Subject: Self-driving fogging robot for our night crews

We clean offices, airport halls and underground stations under contract. We want a mobile robot that drives itself through these places and fogs them with water-based disinfectant. We will run the fleet and pay for the repairs ourselves, so our own fitters must be able to change wheels, battery and electronics with hand tools. We expect to take 200 a year. This is a middle-priced machine: sound, but without luxury.

It should carry 16 litres, fog at least 1.5 litres an hour and run 3.5 hours between charges. The mist should leave at least 1.2 m above the floor, and staff should be able to aim it by hand. One person fills the machine at an ordinary tap.

It must turn on the spot in a 600 mm aisle, stand no taller than 1.6 m and weigh no more than 50 kg empty. Our sites have ramps of 7 degrees, cross falls of 4 degrees and door sills of 8 mm, and the floors are often damp. It will travel at up to 0.7 m/s among people and furniture, desks included.

An emergency stop to IEC 60947-5-1, in the usual 22 mm panel size, must cut driving and fogging without relying on software, and survive a 250 N blow of the palm. From full speed, with a full load on a level floor, the robot must stop within 0.25 m. It must also hold itself on our ramps. Staff need to be able to roll a stopped robot out of the way. No spill or leak may reach the electrics.

It has to use our existing charging docks. These have two 6 mm sprung pins, one 23 mm above the other, with their midpoint 132 mm above the floor. They are 300 mm tall, supply 29.4 V at up to 7 A and have an infrared beacon. Allow for arriving 12 mm off centre.

**Design reasoning**

**What the sites ask of the machine**

The empty robot is budgeted at 41 kg. With 16.5 kg of liquid it weighs 57.5 kg, or 564 N. A 7 degree ramp pulls it back with 564 x sin 7 = 69 N. The hardest cases are the foot of a ramp, a stop with a full tank, and liquid above electronics.

**1. A round body that turns about its centre**

A square body of the same floor area would be 430 mm wide and 608 mm across its corners, too much for the aisle. The round body is 485 mm across and the light ring 488 mm. The stop button reaches furthest, 260 mm from the centre, so the robot sweeps a 520 mm circle.

**2. Fog from ultrasound, not heat**

Heating and boiling off 1.5 L an hour takes about 1.1 kW, which would empty a 670 Wh battery in under 40 minutes. Four 22 W ultrasonic discs at 0.5 L/h each give 2 L/h for 88 W. A small blower carries the mist up a 75 mm pipe.

**3. The tank on top, feeding by gravity**

Even spread over the base's full inside width of 479 mm, sixteen litres would stand 89 mm high. The base has 179 mm between its plate and the lidar shelf, and needs that room for battery and electronics. A high tank also needs no pump. Its price is a high centre of mass, which limits the cross fall.

- The tank has no lid. It is filled upside down through a cap in its floor. A spring valve opens when the tank is seated, and the pool settles at the cap's mouth, 44 mm deep.
- Inside a 174 mm radius and about 249 mm of height there are 23.7 L. The mist chamber takes about 7 L of that and leaves the 16 L.
- Air enters through a riser with a closed top. Its four ports slope downward, nearly 50 mm above the pool.

**4. Two sprung drive wheels between four casters**

At the foot or crest of a 7 degree ramp, the casters bridge a hollow or ridge of up to 11 mm. Rigid drive wheels would lose the floor in the hollow. These travel 16 mm down and 12 mm up.

- Each wheel has two springs of 0.85 N/mm, compressed from 92 to 42 mm: 2 x 42.5 = 85 N. Hub and carrier add about 33 N, so each tyre carries 118 N.
- An 11 mm droop costs 19 N and leaves 99 N. At a friction of 0.55, both tyres still pull 109 N against the ramp's 69 N.
- The ramp asks 69 x 0.075 / 2 = 2.6 N m of each hub motor, plus rolling resistance. The motors are rated at 7 N m.
- The four casters share 564 - 236 = 328 N when the robot is full. Each is rated for 60 kg.
- The carriers slide on ground stainless posts in plastic bushes, which need no grease.

The casters stand 180 mm apart across and 322 mm fore and aft. On the same circle a wider stance would be a shorter one, and braking comes more often than a cross fall.

**5. Stopping without software**

Spring-applied brakes of 4 N m in the hubs give 2 x 4 / 0.075 = 107 N. The full robot slows at 1.86 m/s² and stops from 0.7 m/s in 0.13 m, plus the brakes' closing time.

The stop button's two contacts each hold a relay, and the relays lie in series ahead of drives and mist. Either one cuts both. The button sits in a 4 mm steel bracket, not in the plastic cowl: 250 N at 59 mm above the middle of the foot's sheet bends the foot, 51 mm wide between and beside its screw holes, to 108 MPa, against a yield of 235.

A release switch opens the brakes from the battery and disables the drives, so that staff can roll the robot. With a flat battery the brakes would stay shut, so a capped socket beside the switch takes a portable one.

**6. Keeping liquid from the electrics**

The atomizer's floor has a rubber rim and a central hole. A leak passes a probe, drops into a tray and leaves through a 20 mm pipe below the skirt. Rubber grommets seal the deck round this pipe and round the cable riser. A plunger under the tank cuts discs and blower when the tank lifts.

**7. Seeing and docking**

A lidar looks out through a 30 mm slot round the body, interrupted by four slim posts and two pipes. It scans one level only, so a depth camera in front watches for desk tops. A lithium-ion pack with seven cells in series suits the dock's 29.4 V. Two brass strips, 50 mm long, meet its pins. A relay and an ideal diode keep battery voltage off them.

**8. Cables that let modules come out**

Motor leads run through grommets into the hollow axles and follow the suspension. The looms for the upper body rise through one tube behind a rear post. Two keyed plugs, for power and signal, separate the atomizer from the base.

**Making 200 a year**

- Frame: laser-cut steel, 4 mm for the bottom plate and 3 mm for the deck, powder-coated. Stirrups and brackets are also bent. Holes that locate the posts are reamed after bending.
- Shells and housing: ABS sheet, laser-cut flat and bent hot, so they need no large mould. Walls stay cylindrical, and the flat camera window gets its own bezel.
- Cowl and skirts: vacuum-formed ABS, with draft and rounded edges.
- Shell rails and cowl lugs: injection-moulded ABS, as each robot takes several.
- Single small plastic pieces of complex shape: sintered PA12, as a mould wouldn't pay.
- Tank: rotationally moulded HDPE, with neck, socket and foot ring welded on.
- Basin: vacuum-formed PP.
- Posts, pillars, legs and columns: turned. Wheel carriers: milled aluminium.
- Bought: hub motors with brakes, casters, battery, driver, computer, sensors, relays, switches, discs, blower, seals and fasteners.

**Assembly**

1. Bolt both drive modules and the four pillars to the bottom plate.
2. Fit battery, fuse box, speaker and the plate with the electronics.
3. Lower the front and rear shells; add hatch, skirts and casters.
4. Fit lidar shelf, slot posts, light ring, deck and drip tray, then cowl and buttons.
5. Bolt down the atomizer's floor, set the basin on its columns, plug in its leads and lower the housing.
6. Seat the tank, push in the pipe and set the nozzle.

**Service**

With the skirts off, the rear shell and then the front one come away, each after four screws, while deck and atomizer stay in place. Fuses are behind a hatch. The battery slides out forward once both shells, its stop and the speaker are off.

**Check against the brief**

Changes called for below are still missing from the model that follows, chiefly a higher stop button, a filler on top of the tank and a contact strip. Its release waits for them all.

- Volume of 16 L: 16.5 L to the brim as drawn. Walls 0.8 mm thicker would use up the half litre, so the first tanks are to be measured.
- Fog of 1.5 L/h: 2 L/h by the discs' rating; to be tested.
- Running 3.5 h: to be tested. Keeping 1.5 Ah for the brake release leaves 181 W on average. Discs, blower, computer, lidar, camera and lights take 120 W, and the open brakes 19 W. That leaves 42 W for drives, relays and losses.
- Mist height: met, about 1.35 m at the outlet's lowest edge against 1.2 m. Aiming by hand: met, the nozzle turns on an O-ring.
- Aisle: 520 mm as modelled; to be worked out again with the contact strip called for below. Height: met, 1.4 m against 1.6 m.
- Empty mass: 41 kg is an estimate; to be weighed.
- Ramp: met by calculation at a friction of 0.55. It needs 69 / (2 x 99) = 0.35 plus rolling resistance; if a test on a damp floor shows less, the wheels need stiffer springs.
- Cross fall of 4 degrees: to be tested. The uphill casters are estimated to lift at about 5.7 degrees. Curves need more margin: 9.81 x (sin 5.7 - sin 4) leaves them 0.29 m/s², which 0.7 m/s uses up at a radius of 1.7 m. On a cross fall the robot's program therefore holds the sideways acceleration in curves to 0.14 m/s², half of those 0.29, which allows 0.37 m/s at a radius of 1 m. Whether that is slow enough, the test must show.
- Sill of 8 mm: to be tested at working speed. Missed at a creep, where 4 to 6 mm is the estimate; the robot needs a run-up. From a sill at which it has stopped, its program backs it off half a metre, where 0.49 m/s² is enough to reach 0.7 m/s again. With anything less than 1 m ahead, the program holds the robot to 0.2 m/s, which is a creep and rules out the run-up, so there the sill is missed. Larger casters, and the room for them, must be worked out.
- Speed of 0.7 m/s: met, 0.79 m/s at the motors' 100 rpm.
- Stopping in 0.25 m: 0.13 m plus brake delay, if the tyres grip with 107 / 236 = 0.45; to be tested, damp floors included. The empty robot will nod by about 1 degree, and the full one is estimated to keep little load on its rear casters.
- Holding on the ramp: met by the brakes, 107 N against 69 N; the tyres' grip on a damp floor is to be tested.
- Emergency stop: met for the 22 mm size and independence from software. Proof of IEC 60947-5-1 must come from the button's maker. The bracket takes the 250 N by calculation; the bought button's plastic body is to be tested. Its reach is missed: it sits only 408 mm up, at the rear, so an adult must stoop. It must move up to a standing adult's hand and face upward, as a level blow at that height could push the empty robot over. The strength of its steel post and the effect on tipping have to be worked out.
- Rolling by hand: met on level floors. With charge left, both master switch and power button must be on. With a dead battery the brakes stay shut until a portable one feeds the release switch: they take 2 x 0.4 = 0.8 A, so 1 Ah holds them open for 75 minutes. Each crew must carry such a battery, of 24 V, with a 2 A fuse and the keyed plug; the buyer is still to be asked. The release switch stays on when let go, and on a ramp the full robot would run away with 69 N: it must become a switch that springs back, placed where a pushing hand can hold it.
- Leaks: missed as drawn. The leads from discs and float switch run down to open boards, and a leaking seal could wet these along them. Drip loops and covers must be added, and then tested with water.
- Dock: met for the contacts; whether the infrared receiver above them suits the beacon is to be tested. At 12 mm off centre a pin reaches 15 mm, and the strip keeps its full width to 19 mm. The stop button stands 13 mm further back than the strips, but well above the 300 mm dock.
- Filling by one person: missed with a full tank, which weighs about 19 kg and must be turned over. Part fillings are easier. The tank must get an airtight filler on top, for a hose, so that it stays on the robot; how to shut its valve meanwhile has to be worked out. With the valve open, an open or leaking filler would flood the basin and the boards, so its cap must stay locked until the valve is shut, and its seal is to be tested.
- Hand-tool repairs: met for battery and fuses. For the battery the skirts drop to the floor round the wheels, once the casters are turned inward. Changing a wheel, or the electronics under the lidar shelf, is to be tested.
- Cost: not costed.

Safe travel among people is missed: there is no bumper. The inertial unit stops the wheels after a knock, so contact with people needs its own test. A soft contact strip round the body, clear of the dock, must open the stop relays; its thickness has to be worked out within the aisle. From 0.7 m/s the robot still runs on for over 0.13 m, more than such a strip can yield. Its program therefore slows it to 0.2 m/s as soon as lidar or camera sees anything less than 1 m ahead; from that speed the brakes need 11 mm, plus their closing time.

design.py (build123d, millimetres) builds the pieces and their assembly, and ends with product, the parts list, where each made piece names the folder of its shop programs. Its other words: bodies: what moves as one, the first standing still; joins: how the copies of a body hold; joints: a tree, each at 0 in the pose drawn; stops: copies that meet at the end of a range; followers: pushed along until they touch; rolls: how it runs on the floor; springs: their two ends; cables: drawn only; order: each copy with the way it comes from, and how far; show: about six seconds of the product at work; along: threaded on before the wire is fixed; carries: the load of its use; yearly: how many are made in a year; spec: the ratings, loads, sizes and flows of such a product; drives: what moves each axis; tools: tool points with their payload. Part 1 of 4:

FILE: design.py
"""Mobile fogging disinfection robot. It faces -y, its left is +x, and bearings count from the front toward the left."""

import functools
import math

from build123d import *


# Covers
BODY_R = 242.5
WALL = 3
DRAFT = 1
SEAM = 0.4
BOND = 0.1  # glue line
SKIRT_Z, SKIRT_TOP = 74, 123
SKIRT_EDGE = 6  # a hollow tool wants two walls' radius
DIP, DIP_FLAT, DIP_END = 24, 13, 28  # the skirt's edge dips over each drive wheel: depth, and bearings from the wheel
SKIRT_SEAM = -139  # y of the seam between front and rear skirt, under the front grooves
SHELL_TOP = 285
GROOVE_BEARINGS = (55, 125, -125, -55)
GROOVE_W, GROOVE_TOP, GROOVE_DEPTH = 24, 252, 0.8
FACET_Z, FACET_LEAN = 221, 9  # the sensor facet starts here and leans back
WINDOW_LOW, WINDOW_HIGH, WINDOW_HALF, WINDOW_T = 4, 53.5, 61.5, 2  # measured up the facet
LINER_T = 2
RING_Z, RING_H, RING_R = 319, 25, 244
BAND_R, BAND_T, BAND_GAP = 225, 1, 8  # carries the LED strip
COWL_R, COWL_RIM, COWL_FRONT, COWL_EDGE = 243, 470, 391, 4.5
COWL_SWEEP = 72  # the rim rises from the front to this bearing
COWL_HOLE_R, COWL_HOLE_Z = 192, 459
HOUSING_R, HOUSING_TOP, HOUSING_RIM = 190, 632, 636  # the rim stands proud, with a groove between it and the tank
LENS_W, LENS_H, LENS_Z, LENS_CORNER = 178, 71, 543.5, 14
BUTTON_R, BUTTON_HOLE = 218, 22.5
STOP_Z, STOP_PANEL, STOP_HOLE = 408, 221, 32
CONTACT_Z, CONTACT_PITCH, CONTACT_L, CONTACT_W, CONTACT_T = 132, 23, 50, 12, 1.5
CARRIER_W, CARRIER_H, CARRIER_FACE, CARRIER_BACK = 60, 52, 245.5, 236
STUD_PITCH = 30  # of each charging strip
DOCK_Z, DOCK_W, DOCK_H = 212, 20, 42
SONAR_Z, SONAR_D = 264, 16
HATCH_BEARING, HATCH_Z, HATCH_W, HATCH_H, HATCH_SCREW_ANGLE = 150, 200, 120, 100, 12  # to the fuses and the rear shell's plugs
POCKET_BEARING, POCKET_Z, POCKET_W, POCKET_H, POCKET_DEPTH = 103, 225, 90, 60, 29  # for master switch, brake release and the socket between them
POCKET_CORNER, POCKET_FLANGE, SWITCH_PITCH, SWITCH_HOLE = 10, 9, 42, 12.2
COWL_SEAL_T, COWL_SEAL_H = 3, 6  # foam tape between housing and cowl

# Frame, all of it
PLATE_Z, PLATE_T, PLATE_R = 100, 4, 232
PLATE_TOP = PLATE_Z + PLATE_T
SHEET_T = 2
SHELF_Z, SHELF_R, SHELF_FRONT = SHELL_TOP - SHEET_T, 236, 218
DECK_Z, DECK_T, DECK_R, DECK_EDGE = RING_Z + RING_H, 3, RING_R - 0.5, 0.5
DECK_TOP = DECK_Z + DECK_T
PILLAR_X, PILLAR_Y, PILLAR_D, POST_D = 115, 105, 20, 16
SPIGOT_D, SPIGOT_L = 12, 7
RAIL_R, RAIL_W = 223, 44
RISER_AT, RISER_D, RISER_SPIGOT, RISER_BORE, RISER_END, RISER_STACK = (-133, 146), 36, 33, 25, 6, 21
DOWNPIPE_AT, DOWNPIPE_D, DOWNPIPE_WALL, DOWNPIPE_HOLE, DOWNPIPE_Z = (-82, 30), 20, 2, 22, SKIRT_Z - 2
RISER_GROMMET, DOWNPIPE_GROMMET, GROMMET_LIP = (40, 32, 48), (25, 19, 31), 2.2  # hole, bore and flange; each is stretched by 1 mm and seals the deck
LED_HOLE_D, LED_HOLE_Z = 10, RING_Z + RING_H / 2
FRONT_SKIRT_SPOTS = [(-155, -157), (0, -220), (155, -157)]
REAR_SKIRT_SPOTS = [(x, y) for x in (-155, 155) for y in (-109, 109)] + [(0, 220)]
SKIRT_SPOTS = FRONT_SKIRT_SPOTS + REAR_SKIRT_SPOTS
SKIRT_STANDOFF = 20
SKIRT_SEAT = PLATE_Z - SKIRT_STANDOFF - SKIRT_Z - WALL  # the screw seats rise this far from the skirt's floor
LINER_STANDOFF_R = 205
LUG_BEARINGS, LUG_R, LUG_T = range(30, 360, 60), 181, 3.5
TRAY_R, TRAY_RIM, TRAY_SCREW_R, TRAY_T, TRAY_DEPTH, TRAY_STANDOFF = 132, 154, 145, 2, 9, 15
STOP_T, STOP_FOOT, STOP_BRACKET_W, STOP_BRACKET_H, STOP_SCREWS = 4, 56, 60, STOP_Z - DECK_TOP + 22, [(-20, 203), (20, 203)]
CONTROL_HOLE = 22.3  # panel hole for 22 mm controls, IEC 60947-5-1
CLEAR = {3: 3.4, 4: 4.5, 6: 6.6, 8: 9, 12: 13}  # clearance holes, ISO 273
PITCH = {3: 0.5, 4: 0.7, 5: 0.8, 6: 1, 8: 1.25, 12: 1.75}
CLINCH_HOLE = {3: 4.2, 4: 5.4}
INSERT_D, INSERT_L = 5, 4
PILOT_D = 2.3  # for 2.9 mm tapping screws
GROMMET_HOLE, GROMMET_BORE, MOTOR_LEAD_X = 30, 24, 103  # the motors' plugs pass, 22.4 mm across corners

# Wheels
WHEEL_D, WHEEL_W, WHEEL_X = 150, 40, 199
HUB_COVER_R, HUB_RIM_R, CASTER_COVER_R = 50, 65, 30
TREAD_GROOVES, TREAD_PITCH, TREAD_W, TREAD_DEPTH = 3, 8, 2, 1.5
AXLE_Z = WHEEL_D / 2
CASTER_X, CASTER_Y, CASTER_D, CASTER_W, CASTER_TRAIL = 90, 161, 75, 30, 22
CASTER_HOLE, CASTER_SLOT = 96, 16  # the skirts drop over casters that are turned inward
# Suspension
AXLE_D, AXLE_FLATS, AXLE_END, AXLE_PLAY = 15, 12, 132, 0.1
BUMP, DROOP = 12, 16  # at the foot of a 10 degree ramp the casters bridge a hollow of 14 mm
GUIDE_X, GUIDE_Y, GUIDE_D = 150, 38, 12
GUIDE_PILOT, GUIDE_SCREW, GUIDE_TAP, GUIDE_FLATS, GUIDE_FLAT_L = 8, 5, 18, 10, 10
STIRRUP_X, STIRRUP_W, STIRRUP_HALF, STIRRUP_H, STIRRUP_FOOT, STIRRUP_T = 140, 56, 58, 62, 84, 3
STIRRUP_BOLT_X, STIRRUP_BOLT_Y, KEY_HOLE = 18, 73, 12
GUIDE_Z = PLATE_Z - STIRRUP_H + STIRRUP_T
GUIDE_L = 2 * (STIRRUP_H - STIRRUP_T) + PLATE_T
BLOCK_W, BLOCK_L, BLOCK_LOW, BLOCK_HIGH = 32, 104, 14, 46  # the wheel carrier, below and above the axle
BUSH_D, BUSH_L = 14, 15
CAP_L, CAP_T, CAP_GAP, CAP_SCREW_Y, CAP_TAP = 46, 13.5, 1, 15, 16
SPRING_D, SPRING_WIRE, SPRING_COILS, SPRING_FREE = 24, 1.7, 9, 92
SPRING_L = GUIDE_Z + GUIDE_L - AXLE_Z - BLOCK_HIGH
BUFFER_D, BUFFER_H = 30, 30
REBOUND_D, REBOUND_T = 26, 3

# Electrics
BATTERY_W, BATTERY_L, BATTERY_H = 140, 190, 75
STRAP_Y, STRAP_W, STRAP_SCREW_X, STRAP_FOOT, PAD_T = 55, 25, 86, 95, 3
BATTERY_STOP_FOOT, BATTERY_STOP_SCREWS = 26, [(-45, -113), (45, -113)]
EQUIPMENT_STANDOFF = 30
EQUIPMENT_Z = PLATE_TOP + STIRRUP_H + EQUIPMENT_STANDOFF
EQUIPMENT_TOP = EQUIPMENT_Z + SHEET_T
DRIVER_AT, DRIVER_HOLES = (25, 88), (140, 60)
COMPUTER_AT, COMPUTER_HOLES = (-52, -62), (92, 60)
CONVERTER_AT, CONVERTER_HOLE_PITCH = (-78, 90), 70
FUSE_BOX_AT, FUSE_BOX_HOLE_PITCH, FUSE_BOX_EAR_Y = (0, 150), 162, -23
DIODE_AT, DIODE_HOLE_PITCH = (140, 145), 52
SPEAKER_AT, SPEAKER_PITCH, SPEAKER_CUT = (0, -165), 42, 44
BOARD_T, BOARD_CORNER, BOARD_HOLE, BOARD_STANDOFF = 1.6, 3, 3.2, 10
CONTROL_AT, CONTROL_SIZE, CONTROL_HOLES = (52, -62), (100, 80), (90, 70)
CONTROL_PLUGS = {"stop": (-32, 33), "button": (-18, 33), "mist": (-4, 33), "light": (7.5, 33), "relays": (26, 33), "supply": (-43, 18),
                 "converter": (-33, -33), "computer": (-22, -33), "sonar": (-8, -33), "driver": (6, -33), "dock": (18, -33), "sense": (39, 0.5), "release": (44, 17), "brakes": (39, -17)}
LIDAR_Y, LIDAR_D = -160, 88
CRADLE_HALF, CRADLE_H, CRADLE_FOOT, CRADLE_W, CRADLE_STUDS, LIDAR_HOLES = 50, 32, 72, 56, (126, 36), (44, 36)
# The camera looks up with the facet. It sees the floor from 0.35 m ahead, a desk top from 0.34 m and the nozzle's height from 0.83 m; the robot stops in 0.2 m.
CAMERA_V, CAMERA_W, CAMERA_H, CAMERA_EARS, CAMERA_BACK = 38, 72, 24, 84, 12

# Atomizer, inside
FLOOR_Z, FLOOR_T, FLOOR_R, FLOOR_DRAIN = 440, 3, 185.5, 28
FLOOR_TOP = FLOOR_Z + FLOOR_T
LEG_BEARINGS, LEG_R, LEG_D, LEG_PILOT, PILOT_L = (60, 120, 240, 300), 168, 16, 10, 2.5
COLUMN_R, COLUMN_D, COLUMN_PILOT, COLUMN_TAP = 162, 16, 8, 14
BASIN_R, BASIN_Z, BASIN_DRAFT, BASIN_FLANGE, BASIN_FLAT = 135, 545, 3, 175, 148
BASIN_TOP = HOUSING_TOP - WALL
MOUTH_R, GASKET_R, GASKET_T = 147, 173, 3
BASIN_SEAL_W, BASIN_SEAL_H, BASIN_SEAL_R, BASIN_SEAL_WALL, BASIN_SEAL_VENT = 8, 6.5, 3, 1, 1  # a hollow D profile 8 x 8, as it sits under the tank
BAFFLE_R, BAFFLE_H, BAFFLE_GAP = 92, 38, 0.2
DISC_R, DISC_STUDS, DISC_SEAL_T = 42, 42, 2
FITTING_R = 70  # float switch and drain stand on this circle, lower than the tank's cap
AIR_D, AIR_BORE, AIR_BODY, AIR_LOW, AIR_HIGH, AIR_ROOF = 32, 26, 36, 15, 115, 4
AIR_PORTS, AIR_PORT_D, AIR_PORT_Z, AIR_PORT_DIP = 4, 14, 100, 20
BLOWER_AT, BLOWER_EARS, BLOWER_W = (-20, 42), [(-49, 71), (9, 13)], 30
MOUNT_SCREWS = [(-50, -31), (10, -31)]
OSCILLATORS = [(45, -85, 0), (110, 10, 90), (-110, 10, -90), (-45, -85, 0)]
OSCILLATOR_PITCH = 40
SOCKETS, SOCKET_HOLE = [(-105, 75), (-72, 112)], 16.2
MIST_AT, MIST_SIZE, MIST_HOLES, MIST_STANDOFF = (0, -141), (110, 56), (100, 46), 9
MIST_PLUGS = {"disc 3": (-39, 21), "disc 4": (-29, 21), "supply": (-17, 21), "link": (-3, 21), "float": (9.5, 21), "blower": (19.5, 21), "disc 1": (29.5, 21), "disc 2": (39.5, 21),
              "display": (-25, -21), "humidity": (30, -21), "tank": (-49, 1), "leak": (49, 3)}
HUMIDITY_AT, PROBE_AT = (35, 150), (8, 32)
REGULATOR_AT, REGULATOR_HOLE_PITCH = (52, 0), 86
TANK_SWITCH_BEARING, PLUNGER_D, PLUNGER_TRAVEL = 270, 6, 4
DISPLAY_Y, DISPLAY_SIZE, DISPLAY_HOLES, DISPLAY_PLUG, DISPLAY_WINDOW = -162, (164, 62), (116, 50), (-36, -22), 104
KEY_X, KEY_HEIGHTS, KEY_PAD = 74, (24, 3, -18), (8, 10, 8.8)  # three touch keys at each end of the lens
GRILLE_W, GRILLE_H, GRILLE_CORNER, GRILLE_Z, GRILLE_BEARING = 72, 98, 7.5, 517, 150
HOUSING_SEAM = GRILLE_BEARING - 17
DRAIN_Z, DRAIN_END, DRAIN_WINDOW = 484, 150, (48, 26)

# Tank, pipe and nozzle
TANK_R, TANK_Z, TANK_TOP, TANK_CROWN, TANK_EDGE = 178, HOUSING_TOP + GASKET_T, 892, 3, 10
TANK_WALL, TANK_STEP, TANK_ROUND, DUCT_R = 4, 15, 6, 41
DOME_R, DOME_FLAT, DOME_H, DOME_CORNER, TANK_DRAFT = 112, 53, 250, 20, 2  # the mist chamber leaves room for 16 L, 16.5 to the brim
GRIP_R, GRIP_W, GRIP_H, GRIP_CORNER, GRIP_EDGE = 153, 100, 25, 15, 5  # hand recess under the tank's edge
FILLER_BEARING = 125  # the tank seats any way round that keeps its hand recess off the tank switch
FOOT_D, FOOT_WALL, FOOT_H, FOOT_GAP = 250, 6.2, 48, 130  # from 250 mm PE pipe
NECK_D, NECK_FLANGE, NECK_SPIGOT, NECK_L, NECK_THREAD, NECK_PITCH = 56, 62, 50, 14, 45, 2  # filler in the tank's floor
NECK_FLANGE_T, NECK_LEAD_D, NECK_LEAD_L, WELD_PLAY = 4, 46, 2.5, 0.2
NECK_Z = TANK_Z - TANK_STEP - NECK_L
FILLER_GRIP, FILLER_BORE, FILLER_THREAD_L, FILLER_WEB, FILLER_SEAL_T, FILLER_SQUEEZE = 14, 37, 20, 8, 3, 0.35
FILLER_D, FLUTES, FLUTE_D, FLUTE_R = 64, 12, 10, 34
FILLER_Z = NECK_Z - FILLER_SEAL_T + FILLER_SQUEEZE - FILLER_GRIP  # the pool stands at this height
FLOW_D, FLOW_R, STEM_PLAY, STEM_HEAD = 11, 12.5, 0.4, 4  # holes wide enough for air to rise past the liquid
STEM_D, STEM_FOOT, STEM_GROOVE, VALVE_D, VALVE_T, VALVE_LIFT = 8, 16, 5.5, 40, 3, 5
STEM_Z = BASIN_Z + BAFFLE_H
VALVE_Z = FILLER_Z + FILLER_GRIP + FILLER_THREAD_L + VALVE_LIFT
VALVE_SPRING_D, VALVE_SPRING_WIRE, VALVE_SPRING_COILS, VALVE_SPRING_FREE = 13, 0.9, 7, 45
VALVE_SPRING_L = VALVE_Z - VALVE_LIFT - FILLER_WEB - STEM_Z - VALVE_T
PIPE_D, PIPE_WALL, PIPE_SOCKET, PIPE_PLAY, PIPE_LEAD = 75, 3, 30, 0.4, 3  # 75 mm drain pipe, EN 1329
SEAL_GROOVE_D, SEAL_GROOVE_W = 78.2, 3  # for an O-ring 75 x 2
SOCKET_R, SOCKET_H, SOCKET_L = 47.5, 15, 22
THROAT_ROUND = 5  # the fingers hook under this edge
COLLAR_R, COLLAR_H, COLLAR_SLOTS, SLOT_W, SLOT_H = 52, 18, 8, 27, 8
NOZZLE_Z, NOZZLE_D, NOZZLE_SOCKET, NOZZLE_BEND_R, NOZZLE_LEAN, NOZZLE_OUTLET = 1287, 81, 33, 42, 35, 34
PLUG_D, PLUG_RISE, VANES = 56, 12, 10
PIPE_Z = TANK_TOP + SOCKET_H - PIPE_SOCKET
PIPE_L = NOZZLE_Z + PIPE_SOCKET - PIPE_Z

UP = (Align.CENTER, Align.CENTER, Align.MIN)
DOWN = (Align.CENTER, Align.CENTER, Align.MAX)
FLIP = Rot(180, 0, 0)


def tan(angle):
    return math.tan(math.radians(angle))


def polar(radius, bearing):
    return radius * math.sin(math.radians(bearing)), -radius * math.cos(math.radians(bearing))


def grid(width, length, at=(0, 0)):
    return [(at[0] + i * width / 2, at[1] + j * length / 2) for i in (-1, 1) for j in (-1, 1)]


def pair(pitch, at=(0, 0)):
    return [(at[0] + i * pitch / 2, at[1]) for i in (-1, 1)]


def tandem(pitch, at=(0, 0)):
    return [(at[0], at[1] + j * pitch / 2) for j in (-1, 1)]


RISER_BEARING = math.degrees(math.atan2(RISER_AT[0], -RISER_AT[1]))
PILLARS = grid(2 * PILLAR_X, 2 * PILLAR_Y)
CASTERS = grid(2 * CASTER_X, 2 * CASTER_Y)
GUIDES = grid(2 * GUIDE_X, 2 * GUIDE_Y)
STIRRUP_BOLTS = [spot for side in (1, -1) for spot in grid(2 * STIRRUP_BOLT_X, 2 * STIRRUP_BOLT_Y, (side * STIRRUP_X, 0))]
EQUIPMENT_SPOTS = grid(2 * (STIRRUP_X - STIRRUP_BOLT_X), 2 * GUIDE_Y)
UNIT_SCREWS = grid(*DRIVER_HOLES, DRIVER_AT) + grid(*COMPUTER_HOLES, COMPUTER_AT) + tandem(CONVERTER_HOLE_PITCH, CONVERTER_AT)
BOX_SCREWS = pair(FUSE_BOX_HOLE_PITCH, (FUSE_BOX_AT[0], FUSE_BOX_AT[1] + FUSE_BOX_EAR_Y)) + tandem(DIODE_HOLE_PITCH, DIODE_AT)
REGULATOR_SCREWS = tandem(REGULATOR_HOLE_PITCH, REGULATOR_AT)
STRAP_SCREWS = grid(2 * STRAP_SCREW_X, 2 * STRAP_Y)
RAILS = [polar(RAIL_R, b) for b in GROOVE_BEARINGS]
LINER_STANDOFFS = [polar(LINER_STANDOFF_R, b) for b in range(15, 360, 60)]
LUG_SCREWS = [polar(LUG_R, b) for b in LUG_BEARINGS]
TRAY_SCREWS = [polar(TRAY_SCREW_R, b) for b in range(0, 360, 120)]
LEGS = [polar(LEG_R, b) for b in LEG_BEARINGS]
COLUMNS = [polar(COLUMN_R, b) for b in range(45, 360, 90)]
DISCS = [Rot(0, 0, b) * Pos(0, -DISC_R) for b in range(45, 360, 90)]
FLOAT_AT, DRAIN_AT = polar(FITTING_R, 0), polar(FITTING_R, 180)
TANK_SWITCH_AT = polar(COLUMN_R, TANK_SWITCH_BEARING)
KEYS = [(side * KEY_X, z) for side in (-1, 1) for z in KEY_HEIGHTS]
FLOW_SPOTS = [polar(FLOW_R, b) for b in range(0, 360, 120)]
OSCILLATOR_SCREWS = [tuple((Pos(x, y) * Rot(0, 0, turn) * Pos(*hole)).position)[:2] for x, y, turn in OSCILLATORS for hole in pair(OSCILLATOR_PITCH)]
FACET = Plane((0, -BODY_R, 0), x_dir=(1, 0, 0), z_dir=(0, -1, tan(FACET_LEAN)))  # in the bezel's coordinates
CAMERA_SEAT = FACET.location * Pos(0, CAMERA_V, -CAMERA_BACK)
HATCH_SCREWS = [Rot(0, 0, side * HATCH_SCREW_ANGLE) * Pos(0, -BODY_R) * Rot(90, 0, 0) for side in (-1, 1)]
POCKET_BACK = BODY_R - POCKET_DEPTH - WALL
SWITCH_SEATS = [Pos(x, -POCKET_BACK) * Rot(90, 0, 0) * Rot(0, 0, 90) for x, _ in pair(SWITCH_PITCH)]
AID_SEAT = Pos(0, -POCKET_BACK) * Rot(90, 0, 0) * Rot(0, 0, 90)  # socket for a portable battery


def turned(profile, rounds=()):
    """A solid of revolution about z from (radius, height) corners; rounds: (corner number, radius)."""
    with BuildPart() as part:
        with BuildSketch(Plane.XZ) as section:
            Polygon(*profile, align=None)
            for corner, radius in rounds:
                fillet(section.vertices().sort_by_distance((*profile[corner], 0))[0], radius)
        revolve(axis=Axis.Z)
    return part.part


def tapped(size, depth):
    """A blind tapped hole down from z = 0: countersunk mouth, thread, three pitches of core hole and the drill's point."""
    core, drilled = (size - PITCH[size]) / 2, depth + 3 * PITCH[size]
    return turned([(0, 0), (size / 2 + 0.4, 0), (size / 2, -0.4), (size / 2, -depth), (core, -depth), (core, -drilled), (0, -drilled - core / tan(59))])


def holes(spots, diameter):
    """Round holes in the open sketch."""
    with Locations(*spots):
        Circle(diameter / 2, mode=Mode.SUBTRACT)


def radial(outline, bearing=0, radius=BODY_R):
    """What an outline (across, height) at that radius covers as seen from the body's axis: a cutter with edges square to the shell."""
    with BuildPart() as cutter:
        loft([Plane.XZ.offset(k * radius) * outline.transform_geometry(Matrix([[k, 0, 0, 0], [0, 1, 0, 0], [0, 0, 1, 0], [0, 0, 0, 1]])) for k in (0.8, 1.05)], ruled=True)
    return cutter.part.rotate(Axis.Z, bearing)


def way_for(width, height, corner, radius):
    """The outline of a radial opening in a rolled wall, which a straight-sided piece of that size enters from inside."""
    with BuildSketch() as outline:
        RectangleRounded(2 * radius * math.tan(math.asin((width / 2 + SEAM) / (radius - WALL))), height + 2 * SEAM, corner + SEAM)
    return outline.face()


def rolled(radius, thickness, height, first, last):
    """A strip rolled round z from one bearing to another; radius is its outside."""
    with BuildPart() as strip:
        with BuildSketch(Plane((0, 0, 0), x_dir=(*polar(1, first), 0), z_dir=(*polar(1, first - 90), 0))):
            with Locations((radius, 0)):
                Rectangle(thickness, height, align=(Align.MAX, Align.MIN))
        revolve(axis=Axis.Z, revolution_arc=last - first)
    return strip.part


def hat(half, height, foot, thickness, width):
    """A top-hat section bent from strip: feet on z = 0 reaching to +-foot along y, outside +-half wide, width along x."""
    middle, top = half - thickness / 2, height - thickness / 2
    with BuildPart() as part:
        with BuildSketch(Plane.YZ):
            with BuildLine():
                FilletPolyline((-foot, thickness / 2), (-middle, thickness / 2), (-middle, top), (middle, top), (middle, thickness / 2), (foot, thickness / 2), radius=1.5 * thickness)
                offset(amount=thickness / 2, side=Side.BOTH, kind=Kind.ARC)
            make_face()
            Rectangle(2 * foot, 4 * height, mode=Mode.INTERSECT)
        extrude(amount=width / 2, both=True)
    return part.part


def bent_angle(foot, height, thickness, width):
    """An angle bent from strip: its upright's outer face is y = 0, its foot points to -y, width along x."""
    with BuildPart() as part:
        with BuildSketch(Plane.YZ) as section:
            Polygon((0, 0), (0, height), (-thickness, height), (-thickness, thickness), (-foot, thickness), (-foot, 0), align=None)
            fillet(section.vertices().sort_by_distance((0, 0, 0))[0], 2 * thickness)
            fillet(section.vertices().sort_by_distance((-thickness, thickness, 0))[0], thickness)
        extrude(amount=width / 2, both=True)
    return part.part


# ---------------------------------------------------------------- lower covers

def dip_depth(angle):
    """How far the skirt's edge has dropped at this angle from a drive wheel."""
    along = min(max((abs(angle) - DIP_FLAT) / (DIP_END - DIP_FLAT), 0), 1)
    return DIP * (1 + math.cos(math.pi * along)) / 2


def dip_outline(level):
    """The tongue of shell that hangs into the skirt's dip, below an edge at this level."""
    with BuildSketch() as outline:
        with BuildLine():
            ends = []
            for side in (-1, 1):
                flank = [(side * BODY_R * tan(a), level - dip_depth(a)) for a in range(DIP_FLAT, DIP_END + 1)]
                Spline(*flank, tangents=[(side, 0), (side, 0)])
                ends.append((flank[0], flank[-1], (flank[-1][0], level + 5)))
            Line(ends[0][0], ends[1][0])
            Polyline(ends[0][1], ends[0][2], ends[1][2], ends[1][1])
        make_face()
    return outline.sketch.face()


@functools.cache
def skirt_body(inset, above=0):
    """The skirt's outside, or with an inset its inside, with the raised screw seats."""
    height, seat = SKIRT_TOP - SKIRT_Z, 11 + inset * tan(22.5)
    with BuildPart() as body:
        add(turned([(0, inset), (BODY_R - inset - (height - inset) * tan(DRAFT), inset), (BODY_R - inset + above * tan(DRAFT), height + above), (0, height + above)], [(1, SKIRT_EDGE - inset)]))
        with Locations(*[(x, y, inset) for x, y in SKIRT_SPOTS]):
            add(turned([(0, 0), (seat, 0), (seat - SKIRT_SEAT, SKIRT_SEAT), (0, SKIRT_SEAT)], [(2, 4 + inset)]), mode=Mode.SUBTRACT)
    return body.part


def skirt_openings():
    """Ways through the skirt's floor for casters, drive wheels, stirrups, motor leads and downpipe."""
    with BuildSketch() as openings:
        for side in (-1, 1):
            wheel, stirrup, pipe = WHEEL_X - WHEEL_W / 2 - 5, STIRRUP_X - STIRRUP_W / 2 - 4, DOWNPIPE_D / 2 + 3
            half = [(-DOWNPIPE_AT[0] - pipe, DOWNPIPE_AT[1] + pipe), (stirrup, DOWNPIPE_AT[1] + pipe), (stirrup, STIRRUP_HALF + 4), (wheel, STIRRUP_HALF + 4), (wheel, WHEEL_D / 2 + 5), (WHEEL_X + WHEEL_W / 2 + 4, WHEEL_D / 2 + 5)]
            Polygon(*[(side * x, side * y) for x, y in [(x, -y) for x, y in half] + half[::-1]], align=None)
        fillet(openings.vertices(), 6)
        with Locations(*[(x, y - math.copysign(CASTER_SLOT / 2, y)) for x, y in CASTERS]):
            SlotCenterToCenter(CASTER_SLOT, CASTER_HOLE, rotation=90)
    return openings.sketch


@functools.cache
def whole_skirt():
    with BuildPart() as skirt:
        add(skirt_body(0))
        add(skirt_body(WALL, 5), mode=Mode.SUBTRACT)
        for bearing in (90, -90):
            add(radial(dip_outline(SKIRT_TOP - SKIRT_Z), bearing), mode=Mode.SUBTRACT)
        with Locations((0, BODY_R, CONTACT_Z - CARRIER_H / 2 - SEAM - SKIRT_Z)):  # notch for the contact carrier
            Box(CARRIER_W + 2 * SEAM, 30, CARRIER_H, align=UP, mode=Mode.SUBTRACT)
        extrude(skirt_openings(), amount=2 * WALL, mode=Mode.SUBTRACT)
        with Locations(*SKIRT_SPOTS):
            Cylinder(CLEAR[4] / 2, 20, mode=Mode.SUBTRACT)
    return skirt.part


def make_front_skirt():
    with BuildPart() as skirt:
        add(whole_skirt())
        split(bisect_by=Plane.XZ.offset(SEAM / 2 - SKIRT_SEAM))
    return skirt.part


def make_rear_skirt():
    with BuildPart() as skirt:
        add(whole_skirt())
        split(bisect_by=Plane.XZ.offset(-SEAM / 2 - SKIRT_SEAM), keep=Keep.BOTTOM)
    return skirt.part


def groove_outline(width, low):
    """A side groove with its round top; heights from the skirt's edge."""
    centre = GROOVE_TOP - GROOVE_W / 2 - SKIRT_TOP
    with BuildSketch() as outline:
        with Locations((0, centre)):
            Circle(width / 2)
            Rectangle(width, centre - low, align=(Align.CENTER, Align.MAX))
    return outline.sketch


def facet_outline(grow):
    """Where the sensor facet cuts the shell, as seen from the axis; heights from the facet's foot."""
    top = SHELL_TOP - FACET_Z + 2
    widest = math.degrees(math.acos(1 - top * tan(FACET_LEAN) / BODY_R))
    with BuildSketch() as outline:
        with BuildLine():
            edge = [(BODY_R * tan(a) + grow * a / widest, BODY_R * (1 - math.cos(math.radians(a))) / tan(FACET_LEAN) - grow) for a in (widest * k / 6 for k in range(-6, 7))]
            Spline(*edge)
            Line(edge[-1], edge[0])
        make_face()
    return outline.sketch.face()


SEAM_ANGLE = math.degrees(SEAM / 2 / BODY_R)


def shell_panel(first, last):
    """A lower shell panel between two bearings, with the grooves that cross it; z = 0 is the skirt's edge."""
    with BuildPart() as panel:
        with Locations((0, 0, SEAM)):
            add(rolled(BODY_R, WALL, SHELL_TOP - SKIRT_TOP - SEAM, first + SEAM_ANGLE, last - SEAM_ANGLE))
        for bearing in GROOVE_BEARINGS:
            add(radial(groove_outline(GROOVE_W, -5).face(), bearing), mode=Mode.SUBTRACT)
    return panel.part


def make_front_shell():
    with BuildPart() as shell:
        add(shell_panel(-GROOVE_BEARINGS[0], GROOVE_BEARINGS[0]))
        with Locations((0, 0, FACET_Z - SKIRT_TOP)):
            add(radial(facet_outline(0.5)), mode=Mode.SUBTRACT)
    return shell.part


def hatch_outline(grow):
    with BuildSketch() as outline:
        RectangleRounded(HATCH_W + 2 * grow, HATCH_H + 2 * grow, 10 + grow)
    return outline.face()


def make_rear_shell():
    with BuildSketch() as openings:
        with Locations((0, CONTACT_Z - SKIRT_TOP)):
            RectangleRounded(CARRIER_W + 4 * SEAM, CARRIER_H + 2 * SEAM, 3)
        with Locations((0, DOCK_Z - SKIRT_TOP)):
            RectangleRounded(DOCK_W + 2 * SEAM, DOCK_H + 2 * SEAM, 4)
        with Locations((0, SONAR_Z - SKIRT_TOP)):
            Circle(SONAR_D / 2 + SEAM)
    with BuildPart() as shell:
        with Locations((0, 0, -DIP - 5)):
            add(rolled(BODY_R, WALL, SHELL_TOP - SKIRT_TOP + DIP + 5, GROOVE_BEARINGS[0] + SEAM_ANGLE, 360 - GROOVE_BEARINGS[0] - SEAM_ANGLE))
        with BuildPart(mode=Mode.SUBTRACT):  # all below the skirt's edge but the two tongues
            with Locations((0, 0, SEAM)):
                Cylinder(BODY_R + 5, 2 * DIP, align=DOWN)
            for bearing in (90, -90):
                add(radial(dip_outline(SEAM), bearing), mode=Mode.SUBTRACT)
        for bearing in GROOVE_BEARINGS:
            add(radial(groove_outline(GROOVE_W, -5).face(), bearing), mode=Mode.SUBTRACT)
        for opening in openings.faces():
            add(radial(opening, 180), mode=Mode.SUBTRACT)
        with Locations((0, 0, HATCH_Z - SKIRT_TOP)):
            add(radial(hatch_outline(SEAM), HATCH_BEARING), mode=Mode.SUBTRACT)
        with Locations((0, 0, POCKET_Z - SKIRT_TOP)):
            add(radial(way_for(POCKET_W, POCKET_H, POCKET_CORNER, BODY_R), POCKET_BEARING), mode=Mode.SUBTRACT)
    return shell.part


def make_switch_pocket():
    """Bonded behind the rear shell. The levers stay inside the shell's curve, with 19 mm for a finger above and below."""
    half = math.degrees((POCKET_W / 2 + POCKET_FLANGE) / BODY_R)
    with BuildPart() as pocket:
        with BuildSketch(Plane.XZ.offset(POCKET_BACK)):
            RectangleRounded(POCKET_W, POCKET_H, POCKET_CORNER)
        extrude(amount=POCKET_DEPTH + 2 * WALL)
        Cylinder(BODY_R, 2 * POCKET_H, mode=Mode.INTERSECT)
        with Locations((0, 0, -POCKET_H / 2 - POCKET_FLANGE)):
            add(rolled(BODY_R - WALL - BOND, WALL, POCKET_H + 2 * POCKET_FLANGE, -half, half))
        with BuildSketch(Plane.XZ.offset(POCKET_BACK + WALL)):
            RectangleRounded(POCKET_W - 2 * WALL, POCKET_H - 2 * WALL, POCKET_CORNER - WALL)
        extrude(amount=POCKET_DEPTH + WALL, mode=Mode.SUBTRACT)
        with Locations(*SWITCH_SEATS):
            Cylinder(SWITCH_HOLE / 2, 4 * WALL, mode=Mode.SUBTRACT)
        with Locations(AID_SEAT):
            Cylinder(SOCKET_HOLE / 2, 4 * WALL, mode=Mode.SUBTRACT)
    return pocket.part


def hatch_patch(radius, thickness, grow):
    """A piece of the shell's curve with the hatch's outline, drawn at the front."""
    with BuildPart() as patch:
        with Locations((0, 0, -HATCH_H)):
            add(rolled(radius, thickness, 2 * HATCH_H, -30, 30))
        add(radial(hatch_outline(grow)), mode=Mode.INTERSECT)
    return patch.part


def make_hatch():
    with BuildPart() as hatch:
        add(hatch_patch(BODY_R, WALL, 0))
        with Locations(*HATCH_SCREWS):
            Cylinder(CLEAR[4] / 2, 4 * WALL, mode=Mode.SUBTRACT)
    return hatch.part


def make_hatch_frame():
    """Bonded behind the rear shell's opening; the hatch lies on its ledge and its two lugs."""
    with BuildPart() as frame:
        add(hatch_patch(BODY_R - WALL - BOND, WALL, 9))
        add(hatch_patch(BODY_R - WALL, WALL, 0))
        add(radial(hatch_outline(-4)), mode=Mode.SUBTRACT)
        with Locations(*[screw * Pos(0, 0, -WALL - BOND) for screw in HATCH_SCREWS]):
            Cylinder(8, 5, align=DOWN)
            Cylinder(INSERT_D / 2, 12, mode=Mode.SUBTRACT)
    return frame.part


RAIL_PLAY = 0.3  # under the shelf, so that a shell slides back in
RAIL_LOW, RAIL_HIGH, RAIL_BACK = PLATE_TOP - SKIRT_TOP, SHELF_Z - RAIL_PLAY - SKIRT_TOP, BODY_R - WALL - BOND
RAIL_HALF, RAIL_T, TONGUE_STEP, EAR_R, EAR_T = math.degrees(RAIL_W / 2 / RAIL_R), 2.5, 0.5, 6, 4.2


def make_shell_rail():  # the grooves are cut through the rolled shells and closed from behind
    """Stands behind a groove, whose floor it forms, and ties the shell to plate and shelf; z = 0 is the skirt's edge."""
    root = RAIL_BACK - RAIL_T / 2 - RAIL_R
    with BuildPart() as rail:
        with BuildSketch(Plane.XZ.offset(RAIL_BACK - 1)):
            add(groove_outline(GROOVE_W - 1, SEAM))
        extrude(amount=2 * WALL)
        Cylinder(BODY_R - GROOVE_DEPTH, 4 * RAIL_HIGH, mode=Mode.INTERSECT)
        with Locations((0, 0, SEAM)):  # bonding strip
            add(rolled(RAIL_BACK, RAIL_T, RAIL_HIGH - SEAM, -RAIL_HALF, RAIL_HALF))
        Box(RAIL_W, 2 * BODY_R, 4 * RAIL_HIGH, mode=Mode.INTERSECT)
        with BuildSketch(Plane.XZ.offset(RAIL_BACK - RAIL_T - 1)):  # cored out behind the groove's floor
            add(groove_outline(GROOVE_W - 6, 2))
        extrude(amount=RAIL_T + 1 - GROOVE_DEPTH, mode=Mode.SUBTRACT)
        with Locations((0, 0, RAIL_LOW)):  # tongue inside the skirt
            add(rolled(RAIL_BACK - TONGUE_STEP, RAIL_T - TONGUE_STEP, 2 - RAIL_LOW, -RAIL_HALF / 2, RAIL_HALF / 2))
        with BuildPart():  # web, cut back at both ends for the screws
            with BuildSketch(Plane.XY.offset(RAIL_LOW)):
                Polygon((-0.75, EAR_R - RAIL_R), (-0.95, 0.6 - RAIL_BACK), (0.95, 0.6 - RAIL_BACK), (0.75, EAR_R - RAIL_R), align=None)
            extrude(amount=RAIL_HIGH - RAIL_LOW)
            with BuildSketch(Plane.YZ):
                for z, way in ((RAIL_LOW, 1), (RAIL_HIGH, -1)):
                    Polygon(*[(-RAIL_R - EAR_R, z), (EAR_R - RAIL_R, z), (EAR_R - RAIL_R, z + way * 24), (-RAIL_R - EAR_R, z + way * EAR_T)][::way], align=None)
            extrude(amount=WALL, both=True, mode=Mode.SUBTRACT)
        for z, way in ((RAIL_LOW, 1), (RAIL_HIGH, -1)):  # ears for the inserts, with a lead-in
            with BuildPart():
                with BuildSketch(Plane.YZ):
                    tip = EAR_T - (root + EAR_R) * tan(DRAFT)
                    Polygon(*[(-RAIL_R - root, z), (EAR_R - 2.5 - RAIL_R, z), (EAR_R - RAIL_R, z + way * 1.2), (EAR_R - RAIL_R, z + way * tip), (-RAIL_R - root, z + way * EAR_T)][::way], align=None)
                extrude(amount=2 * EAR_R, both=True)
                with BuildSketch(Plane.XY.offset(z)):
                    with Locations((0, -RAIL_R)):
                        Circle(EAR_R)
                        Polygon((-EAR_R, 0), (-EAR_R - 2, -root), (EAR_R + 2, -root), (EAR_R, 0), align=None)
                        Circle(INSERT_D / 2, mode=Mode.SUBTRACT)
                extrude(amount=EAR_T, both=True, mode=Mode.INTERSECT)
    return rail.part


HOOK_H, HOOK_T, HOOK_PLAY, HOOK_LAP, HOOK_PAD, HOOK_HEIGHTS = 8, 3.5, 0.5, 6, 16, (150, 255)


def make_shell_hook():
    """Bonded inside an edge of the rear shell, it tucks behind the front rail. After its four screws, the rear shell springs off backward."""
    bearing = lambda across: math.degrees((RAIL_W / 2 + across) / RAIL_BACK)
    finger = RAIL_BACK - RAIL_T - HOOK_PLAY
    with BuildPart() as hook:
        add(rolled(RAIL_BACK, RAIL_T + HOOK_PLAY + HOOK_T, HOOK_H, bearing(2), bearing(2 + HOOK_PAD)))
        add(rolled(finger, HOOK_T, HOOK_H, bearing(-HOOK_LAP), bearing(3)))
        chamfer(hook.edges().filter_by(Axis.Z).sort_by_distance((*polar(finger, bearing(-HOOK_LAP)), HOOK_H / 2))[0], 1.5)
    return hook.part


def window_outline(grow=0):
    with BuildSketch() as outline:
        with BuildLine():
            Bezier((-WINDOW_HALF, WINDOW_HIGH), (0, 2 * WINDOW_LOW - WINDOW_HIGH), (WINDOW_HALF, WINDOW_HIGH))
            Line((WINDOW_HALF, WINDOW_HIGH), (-WINDOW_HALF, WINDOW_HIGH))
        make_face()
        fillet(outline.vertices(), 5)
        if grow:
            offset(amount=grow)
    return outline.sketch


def make_sensor_bezel():  # a piece of its own with a bonded seam, as a rolled shell has no flat
    """The flat facet in the front shell; z = 0 is its foot."""
    height, back = SHELL_TOP - FACET_Z, SHELF_FRONT + 6
    with BuildPart() as bezel:
        add(radial(facet_outline(0.2)))
        with Locations((0, 0, -1)):
            Cylinder(BODY_R + 0.2, height + 1, align=UP, mode=Mode.INTERSECT)
        with Locations((0, 0, -8)):  # bonding flange
            add(rolled(BODY_R - WALL - BOND, 18, height + 8, -19, 19))
        split(bisect_by=Plane.XZ.offset(back))
        split(bisect_by=FACET, keep=Keep.BOTTOM)
        with BuildSketch(FACET):
            add(window_outline(0.25))
        extrude(amount=-WINDOW_T - BOND, mode=Mode.SUBTRACT)
        with BuildPart(mode=Mode.SUBTRACT):  # room for the camera and its lead
            with BuildSketch(FACET.offset(-5)):
                with Locations((0, CAMERA_V - 18)):
                    RectangleRounded(CAMERA_EARS + 18, 76, 5)
            extrude(amount=-20)
            Cylinder(BODY_R - WALL - 2, 4 * height, mode=Mode.INTERSECT)
        with BuildPart():  # bosses
            with Locations(*[CAMERA_SEAT * Pos(*ear) for ear in pair(CAMERA_EARS)]):
                Cylinder(4, CAMERA_BACK + 2, align=UP)
                Cylinder(PILOT_D / 2, 8.4, align=UP, mode=Mode.SUBTRACT)
            split(bisect_by=FACET.offset(-4), keep=Keep.BOTTOM)
        with BuildSketch(FACET):
            with Locations((0, CAMERA_V)):
                RectangleRounded(CAMERA_W + 2, CAMERA_H + 2, 7)
        extrude(amount=-6, mode=Mode.SUBTRACT)
    return bezel.part


def make_sensor_window():
    with BuildPart() as window:
        extrude(window_outline(), amount=WINDOW_T)
    return window.part


def make_contact_carrier():
    with BuildPart() as carrier:
        with BuildSketch(Plane.XZ.offset(CARRIER_BACK)):
            RectangleRounded(CARRIER_W, CARRIER_H, 3)
        extrude(amount=CARRIER_FACE - CARRIER_BACK)
        chamfer(carrier.faces().sort_by(Axis.Y)[0].edges(), 1.5)
        with Locations((0, 0, SKIRT_TOP + 2 * SEAM - CONTACT_Z)):  # bonding flange
            add(rolled(BODY_R - WALL - BOND, WALL + 1, CARRIER_H - 6, -9.5, 9.5))
        with BuildSketch(Plane.XZ.offset(CARRIER_BACK)):
            Rectangle(CARRIER_W - 12, CARRIER_H - 6)
        extrude(amount=-10, mode=Mode.SUBTRACT)
        with BuildSketch(Plane.XZ):
            with Locations(*grid(STUD_PITCH, CONTACT_PITCH)):
                Circle(CLEAR[4] / 2)
        extrude(amount=CARRIER_FACE, mode=Mode.SUBTRACT)
    return carrier.part


def make_charging_strip():
    with BuildPart() as strip:
        with BuildSketch():
            SlotOverall(CONTACT_L, CONTACT_W)
            holes(pair(STUD_PITCH), 4)
        extrude(amount=CONTACT_T)
    return strip.part


def make_slot_floor():
    with BuildPart() as liner:
        with BuildSketch():
            Circle(BODY_R - 0.5)
            with Locations((0, (SHELL_TOP - FACET_Z) * tan(FACET_LEAN) - BODY_R + 0.5)):
                Rectangle(BODY_R, 20, align=(Align.CENTER, Align.MAX), mode=Mode.SUBTRACT)
            holes([(0, LIDAR_Y)], LIDAR_D + 2)
            holes(PILLARS, POST_D + 1)
            holes([RISER_AT], RISER_D + 1)
            holes([DOWNPIPE_AT], DOWNPIPE_HOLE)
            holes(RAILS, CLEAR[4])
        extrude(amount=LINER_T)
    return liner.part


def make_slot_ceiling():
    with BuildPart() as liner:
        with BuildSketch():
            Circle(RING_R - 0.5)
            holes(PILLARS, POST_D + 1)
            holes([RISER_AT], RISER_D + 1)
            holes([DOWNPIPE_AT], DOWNPIPE_HOLE)
            holes(LINER_STANDOFFS, CLEAR[3])
        extrude(amount=LINER_T)
    return liner.part


def make_light_ring():
    with BuildPart() as ring:
        add(rolled(RING_R, WALL, RING_H, 180 + SEAM_ANGLE, 540 - SEAM_ANGLE))
    return ring.part


def make_led_band():
    with BuildPart() as band:
        add(rolled(BAND_R, BAND_T, RING_H - 1, BAND_GAP / 2, 360 - BAND_GAP / 2))
    return band.part


# ---------------------------------------------------------------- cowl

def cowl_rim(bearing):
    """Height of the swept rim above the deck."""
    along = min(abs(bearing) / COWL_SWEEP, 1) ** 1.15
    return COWL_FRONT + (COWL_RIM - COWL_FRONT) * (1 - math.cos(math.pi * along)) / 2 - DECK_TOP


def cowl_line(bearing, inset):
    """Foot, rim and inner edge of the cowl's section, as (radius, height), inset from its outside."""
    rim, edge = cowl_rim(bearing), COWL_HOLE_Z - DECK_TOP
    slope = (rim - edge) / (COWL_R - rim * tan(DRAFT) - COWL_HOLE_R)
    edge -= inset * math.hypot(1, slope)
    corner = (edge + slope * (COWL_R - inset - COWL_HOLE_R)) / (1 + slope * tan(DRAFT))
    return [(COWL_R - inset, SEAM), (COWL_R - inset - corner * tan(DRAFT), corner), (COWL_HOLE_R, edge)]


def cowl_swept(section):
    """Lofts section(bearing) across the front, and turns its last shape round the rest."""
    placed = lambda bearing: Plane((0, 0, 0), x_dir=(*polar(1, bearing), 0), z_dir=(*polar(1, bearing - 90), 0)) * section(bearing)
    with BuildPart() as body:
        loft([placed(bearing) for bearing in range(-COWL_SWEEP, COWL_SWEEP + 1, 4)])
        revolve(placed(COWL_SWEEP), axis=Axis.Z, revolution_arc=360 - 2 * COWL_SWEEP)
    return body.part


def rounded_corner(start, corner, end, radius):
    """Line, arc and line from start round the corner to end."""
    start, corner, end = Vector(start), Vector(corner), Vector(end)
    back, on = (start - corner).normalized(), (end - corner).normalized()
    half = math.radians(back.get_angle(on)) / 2
    first, last = corner + back * radius / math.tan(half), corner + on * radius / math.tan(half)
    crown = corner + (back + on).normalized() * (radius / math.sin(half) - radius)
    return [Edge.make_line(start, first), Edge.make_three_point_arc(first, crown, last), Edge.make_line(last, end)]


def cowl_section(bearing):
    outside, inside = cowl_line(bearing, 0), cowl_line(bearing, WALL)[::-1]
    return Face(Wire([*rounded_corner(*outside, COWL_EDGE), Edge.make_line(outside[-1], inside[0]), *rounded_corner(*inside, COWL_EDGE - WALL), Edge.make_line(inside[-1], outside[0])]))


COWL_SLOPE = math.degrees(math.atan2(cowl_line(0, 0)[2][1] - cowl_line(0, 0)[1][1], cowl_line(0, 0)[1][0] - COWL_HOLE_R))
BUTTON_SEAT = Pos(0, -BUTTON_R, COWL_HOLE_Z - DECK_TOP - (BUTTON_R - COWL_HOLE_R) * tan(COWL_SLOPE)) * Rot(COWL_SLOPE, 0, 0)


def make_cowl():
    with BuildPart() as cowl:
        add(cowl_swept(cowl_section))
        with Locations(BUTTON_SEAT):
            Cylinder(BUTTON_HOLE / 2, 12, mode=Mode.SUBTRACT)
        with Locations(Pos(0, COWL_R, STOP_Z - DECK_TOP) * Rot(90, 0, 0)):
            Cylinder(STOP_HOLE / 2, 16, mode=Mode.SUBTRACT)
    return cowl.part


LUG_W, LUG_H, LUG_TOE, LUG_SLOT = 26, 28, LUG_R - 8, 3


def make_cowl_lug():
    outer, lean = COWL_R - WALL - BOND, LUG_H * tan(DRAFT)
    with BuildPart() as lug:
        add(turned([(LUG_TOE - 8, 0), (outer, 0), (outer - lean, LUG_H), (outer - WALL - 0.3 + lean, LUG_H), (outer - WALL - 0.3, LUG_T), (LUG_TOE - 8, LUG_T)], [(4, 1.5)]))
        with BuildSketch():
            with Locations((0, -LUG_TOE)):
                Rectangle(LUG_W, COWL_R, align=(Align.CENTER, Align.MAX))
        extrude(amount=LUG_H, taper=DRAFT, mode=Mode.INTERSECT)
        with BuildPart():  # gusset
            with BuildSketch(Plane.YZ):
                Polygon((-LUG_R - 10, LUG_T), (2 - outer, LUG_H - 4), (2 - outer, LUG_T), align=None)
            extrude(amount=WALL, both=True)
            with BuildSketch():
                Rectangle(2.4, 2 * COWL_R)
            extrude(amount=LUG_H, taper=DRAFT, mode=Mode.INTERSECT)
        with BuildSketch():  # the slot takes up the scatter of the formed wall's thickness
            with Locations((0, -LUG_R)):
                SlotCenterToCenter(LUG_SLOT, CLEAR[3], rotation=90)
        extrude(amount=LUG_T, mode=Mode.SUBTRACT)
    return lug.part

def make_stop_bracket():
    """Takes a blow of the palm, 250 N."""
    with BuildPart() as bracket:
        add(bent_angle(STOP_FOOT, STOP_BRACKET_H, STOP_T, STOP_BRACKET_W))
        with Locations(Pos(0, 0, STOP_Z - DECK_TOP) * Rot(90, 0, 0)):
            Cylinder(CONTROL_HOLE / 2, 10, mode=Mode.SUBTRACT)
        with Locations(*[(x, y - STOP_PANEL) for x, y in STOP_SCREWS]):
            Cylinder(CLEAR[4] / 2, 10, mode=Mode.SUBTRACT)
    return bracket.part


# ---------------------------------------------------------------- frame

def make_bottom_plate():
    with BuildPart() as plate:
        with BuildSketch() as outline:
            Circle(PLATE_R)
            with Locations(*pair(2 * (WHEEL_X + 5))):
                Rectangle(WHEEL_W + 20, WHEEL_D + 10, mode=Mode.SUBTRACT)
            with Locations(*pair(2 * (GUIDE_X + 10))):
                Rectangle(BLOCK_W + 26, BLOCK_L + 6, mode=Mode.SUBTRACT)
            fillet([corner for corner in outline.vertices() if abs(corner.Y) > 1], 4)
            holes(CASTERS, CLEAR[12])
            holes(PILLARS + STIRRUP_BOLTS, CLEAR[6])
            holes(RAILS, CLEAR[4])
            holes(pair(2 * MOTOR_LEAD_X), GROMMET_HOLE)
            holes([SPEAKER_AT], SPEAKER_CUT)
            holes([DOWNPIPE_AT], DOWNPIPE_HOLE)
            holes(SKIRT_SPOTS + STRAP_SCREWS + BATTERY_STOP_SCREWS + BOX_SCREWS, 4)
            holes(grid(SPEAKER_PITCH, SPEAKER_PITCH, SPEAKER_AT), 3)
        extrude(amount=PLATE_T)
    return plate.part


def make_lidar_shelf():
    with BuildPart() as shelf:
        with BuildSketch():
            Circle(SHELF_R)
            with Locations((0, -SHELF_FRONT)):
                Rectangle(2 * SHELF_R, 30, align=(Align.CENTER, Align.MAX), mode=Mode.SUBTRACT)
            holes([(0, LIDAR_Y)], LIDAR_D + 2)
            holes(PILLARS, SPIGOT_D + SEAM)
            holes([RISER_AT], RISER_SPIGOT + SEAM)
            holes([DOWNPIPE_AT], DOWNPIPE_HOLE)
            holes(RAILS, CLEAR[4])
            holes(grid(*CRADLE_STUDS, (0, LIDAR_Y)), 4)
        extrude(amount=SHEET_T)
    return shelf.part


def make_deck():
    """Its black rim shows between light ring and cowl. The ring covers the rim's lower edge; the upper one, which a hand meets, is chamfered."""
    with BuildPart() as deck:
        with BuildSketch():
            Circle(DECK_R)
            holes(PILLARS + LEGS, CLEAR[6])
            holes([RISER_AT], RISER_GROMMET[0])
            holes([DOWNPIPE_AT], DOWNPIPE_GROMMET[0])
            holes(STOP_SCREWS, CLEAR[4])
            holes(LUG_SCREWS + TRAY_SCREWS + LINER_STANDOFFS, 3)
        extrude(amount=DECK_T)
        chamfer(deck.faces().sort_by(Axis.Z)[-1].outer_wire().edges(), DECK_EDGE)
    return deck.part


def rod(diameter, length, edge=0.5):
    """Corners of a turned rod with both ends chamfered."""
    r = diameter / 2
    return [(0, 0), (r - edge, 0), (r, edge), (r, length - edge), (r - edge, length), (0, length)]


PILLAR_L = SHELF_Z - PLATE_TOP
POST_L = DECK_Z - SHELL_TOP
LEG_L = FLOOR_Z - DECK_TOP
COLUMN_L = BASIN_TOP - WALL - FLOOR_TOP
TAP_DEPTH = 18
SPIGOT_PLAY = 0.1


def make_pillar():
    spigot, top = (SPIGOT_D - SPIGOT_PLAY) / 2, PILLAR_L + SPIGOT_L
    with BuildPart() as pillar:
        add(turned(rod(PILLAR_D, PILLAR_L)[:-1] + [(spigot, PILLAR_L), (spigot, top - 0.5), (spigot - 0.5, top), (0, top)]))
        with Locations(Pos(0, 0, top), FLIP):
            add(tapped(6, TAP_DEPTH), mode=Mode.SUBTRACT)
    return pillar.part


def make_slot_post():
    with BuildPart() as post:
        add(turned(rod(POST_D, POST_L, 0.3)))
        Cylinder(CLEAR[6] / 2, POST_L, align=UP, mode=Mode.SUBTRACT)
        Cylinder(SPIGOT_D / 2, SPIGOT_L, align=UP, mode=Mode.SUBTRACT)
        Cone(SPIGOT_D / 2 + 0.4, SPIGOT_D / 2, 0.4, align=UP, mode=Mode.SUBTRACT)
    return post.part


RISER_L = POST_L - GROMMET_LIP


def make_cable_riser():
    """Its mouth stands 16 mm above the deck, so that nothing spilt there runs down the looms."""
    body, spigot, bore, top = RISER_D / 2, RISER_SPIGOT / 2, RISER_BORE / 2, RISER_L + RISER_STACK
    with BuildPart() as riser:
        add(turned([(bore, 1 - RISER_END), (bore + 1, -RISER_END), (spigot - 1, -RISER_END), (spigot, 1 - RISER_END), (spigot, 0), (body, 0), (body, RISER_L), (spigot, RISER_L),
                    (spigot, top - 1), (spigot - 1, top), (bore + 1, top), (bore, top - 1)]))
        with Locations(Pos(0, -spigot, LED_HOLE_Z - SHELL_TOP) * Rot(90, 0, 0)):  # way for the LED lead
            Cylinder(LED_HOLE_D / 2, 12, mode=Mode.SUBTRACT)
    return riser.part


def piloted(diameter, length, pilot, size, depth):
    """A spacer rod, tapped at both ends, with a pilot on top for the sheet that it carries."""
    top = length + PILOT_L
    with BuildPart() as part:
        add(turned(rod(diameter, length)[:-1] + [(pilot / 2, length), (pilot / 2, top - 0.5), (pilot / 2 - 0.5, top), (0, top)]))
        with Locations(Pos(0, 0, top), FLIP):
            add(tapped(size, depth), mode=Mode.SUBTRACT)
    return part.part


def make_atomizer_leg():
    return piloted(LEG_D, LEG_L, LEG_PILOT, 6, TAP_DEPTH)


def make_lidar_cradle():
    with BuildPart() as cradle:
        add(hat(CRADLE_HALF, CRADLE_H, CRADLE_FOOT, SHEET_T, CRADLE_W))
        with Locations(*grid(*CRADLE_STUDS[::-1])):
            Cylinder(CLEAR[4] / 2, 10, mode=Mode.SUBTRACT)
        with Locations(*grid(*LIDAR_HOLES[::-1])):
            Cylinder(CLEAR[3] / 2, CRADLE_H, align=UP, mode=Mode.SUBTRACT)
    return cradle.part


BATTERY_ROOM, TRAY_LIP, TRAY_LIP_W = 0.5, 12, 120


def make_battery_tray():
    with BuildPart() as tray:
        with Locations((0, BATTERY_L / 2 + BATTERY_ROOM + 2 * SHEET_T)):
            add(bent_angle(BATTERY_L / 2, TRAY_LIP, SHEET_T, TRAY_LIP_W))
        Box(2 * STRAP_FOOT, BATTERY_L + 2 * BATTERY_ROOM, SHEET_T, align=UP)
        with BuildSketch():
            with Locations(*pair(2 * STRAP_FOOT)):  # room for the motor leads and the downpipe
                RectangleRounded(2 * (STRAP_FOOT + DOWNPIPE_AT[0]) + DOWNPIPE_HOLE, 2 * DOWNPIPE_AT[1] + DOWNPIPE_HOLE, 5)
            with Locations(*STRAP_SCREWS):
                Circle(CLEAR[4] / 2)
        extrude(amount=SHEET_T, mode=Mode.SUBTRACT)
    return tray.part


BATTERY_STOP_Y = -BATTERY_L / 2 - 2 * BATTERY_ROOM


def make_battery_stop():
    """With this and the speaker off, the battery slides out forward under its straps."""
    with BuildPart() as stop:
        add(bent_angle(BATTERY_STOP_FOOT, TRAY_LIP + SHEET_T, SHEET_T, TRAY_LIP_W))
        with Locations(*[(x, y - BATTERY_STOP_Y) for x, y in BATTERY_STOP_SCREWS]):
            Cylinder(CLEAR[4] / 2, 10, mode=Mode.SUBTRACT)
    return stop.part


STRAP_HALF, STRAP_H = BATTERY_W / 2 + BATTERY_ROOM + SHEET_T, BATTERY_H + PAD_T + SHEET_T


def make_battery_strap():
    with BuildPart() as strap:
        add(hat(STRAP_HALF, STRAP_H, STRAP_FOOT, SHEET_T, STRAP_W))
        with Locations((0, -STRAP_SCREW_X), (0, STRAP_SCREW_X)):
            Cylinder(CLEAR[4] / 2, 10, mode=Mode.SUBTRACT)
    return strap.part


def make_battery_pad():
    """Film-faced foam, 4 mm thick before the strap squeezes it."""
    with BuildPart() as pad:
        with BuildSketch():
            RectangleRounded(BATTERY_W - 20, STRAP_W - 2, 3)
        extrude(amount=PAD_T + 1)
    return pad.part


def make_equipment_plate():
    with BuildPart() as plate:
        with BuildSketch() as outline:
            with Locations((0, 15)):
                Rectangle(206, 248)
            Rectangle(2 * (STIRRUP_X - STIRRUP_BOLT_X + 10), 2 * (GUIDE_Y + 12))
            fillet(outline.vertices(), 5)
            holes(EQUIPMENT_SPOTS, CLEAR[4])
            holes(pair(2 * MOTOR_LEAD_X), GROMMET_HOLE)
            holes([DOWNPIPE_AT], DOWNPIPE_HOLE)
            holes(UNIT_SCREWS + grid(*CONTROL_HOLES, CONTROL_AT), CLINCH_HOLE[3])
        extrude(amount=SHEET_T)
    return plate.part


def dish(radius, depth, rim, wall, draft, corner):
    """A round thermoformed dish: inside floor on z = 0, mouth of that radius, flat flange whose top is z = depth."""
    lean = tan(draft)
    with BuildPart() as part:
        add(turned([(0, 0), (radius - depth * lean, 0), (radius, depth), (rim, depth), (rim, depth - wall), (radius + wall * (math.hypot(1, lean) - lean), depth - wall),
                    (radius - (depth + wall) * lean + wall * math.hypot(1, lean), -wall), (0, -wall)], [(1, corner), (2, 2 * wall), (5, wall), (6, corner + wall)]))
    return part.part


TRAY_DRAFT, TRAY_CORNER, BASIN_CORNER = 20, 4, 8


def make_drip_tray():
    with BuildPart() as tray:
        add(dish(TRAY_R, TRAY_DEPTH, TRAY_RIM, TRAY_T, TRAY_DRAFT, TRAY_CORNER))
        with Locations(*TRAY_SCREWS):
            Cylinder(CLEAR[3] / 2, 4 * TRAY_DEPTH, mode=Mode.SUBTRACT)
        with Locations(DOWNPIPE_AT):
            Cylinder((DOWNPIPE_D + WELD_PLAY) / 2, 4 * TRAY_T, mode=Mode.SUBTRACT)
    return tray.part


DRIP_RIM = DECK_TOP + TRAY_STANDOFF + TRAY_T
DOWNPIPE_L = DRIP_RIM - TRAY_DEPTH - DOWNPIPE_Z
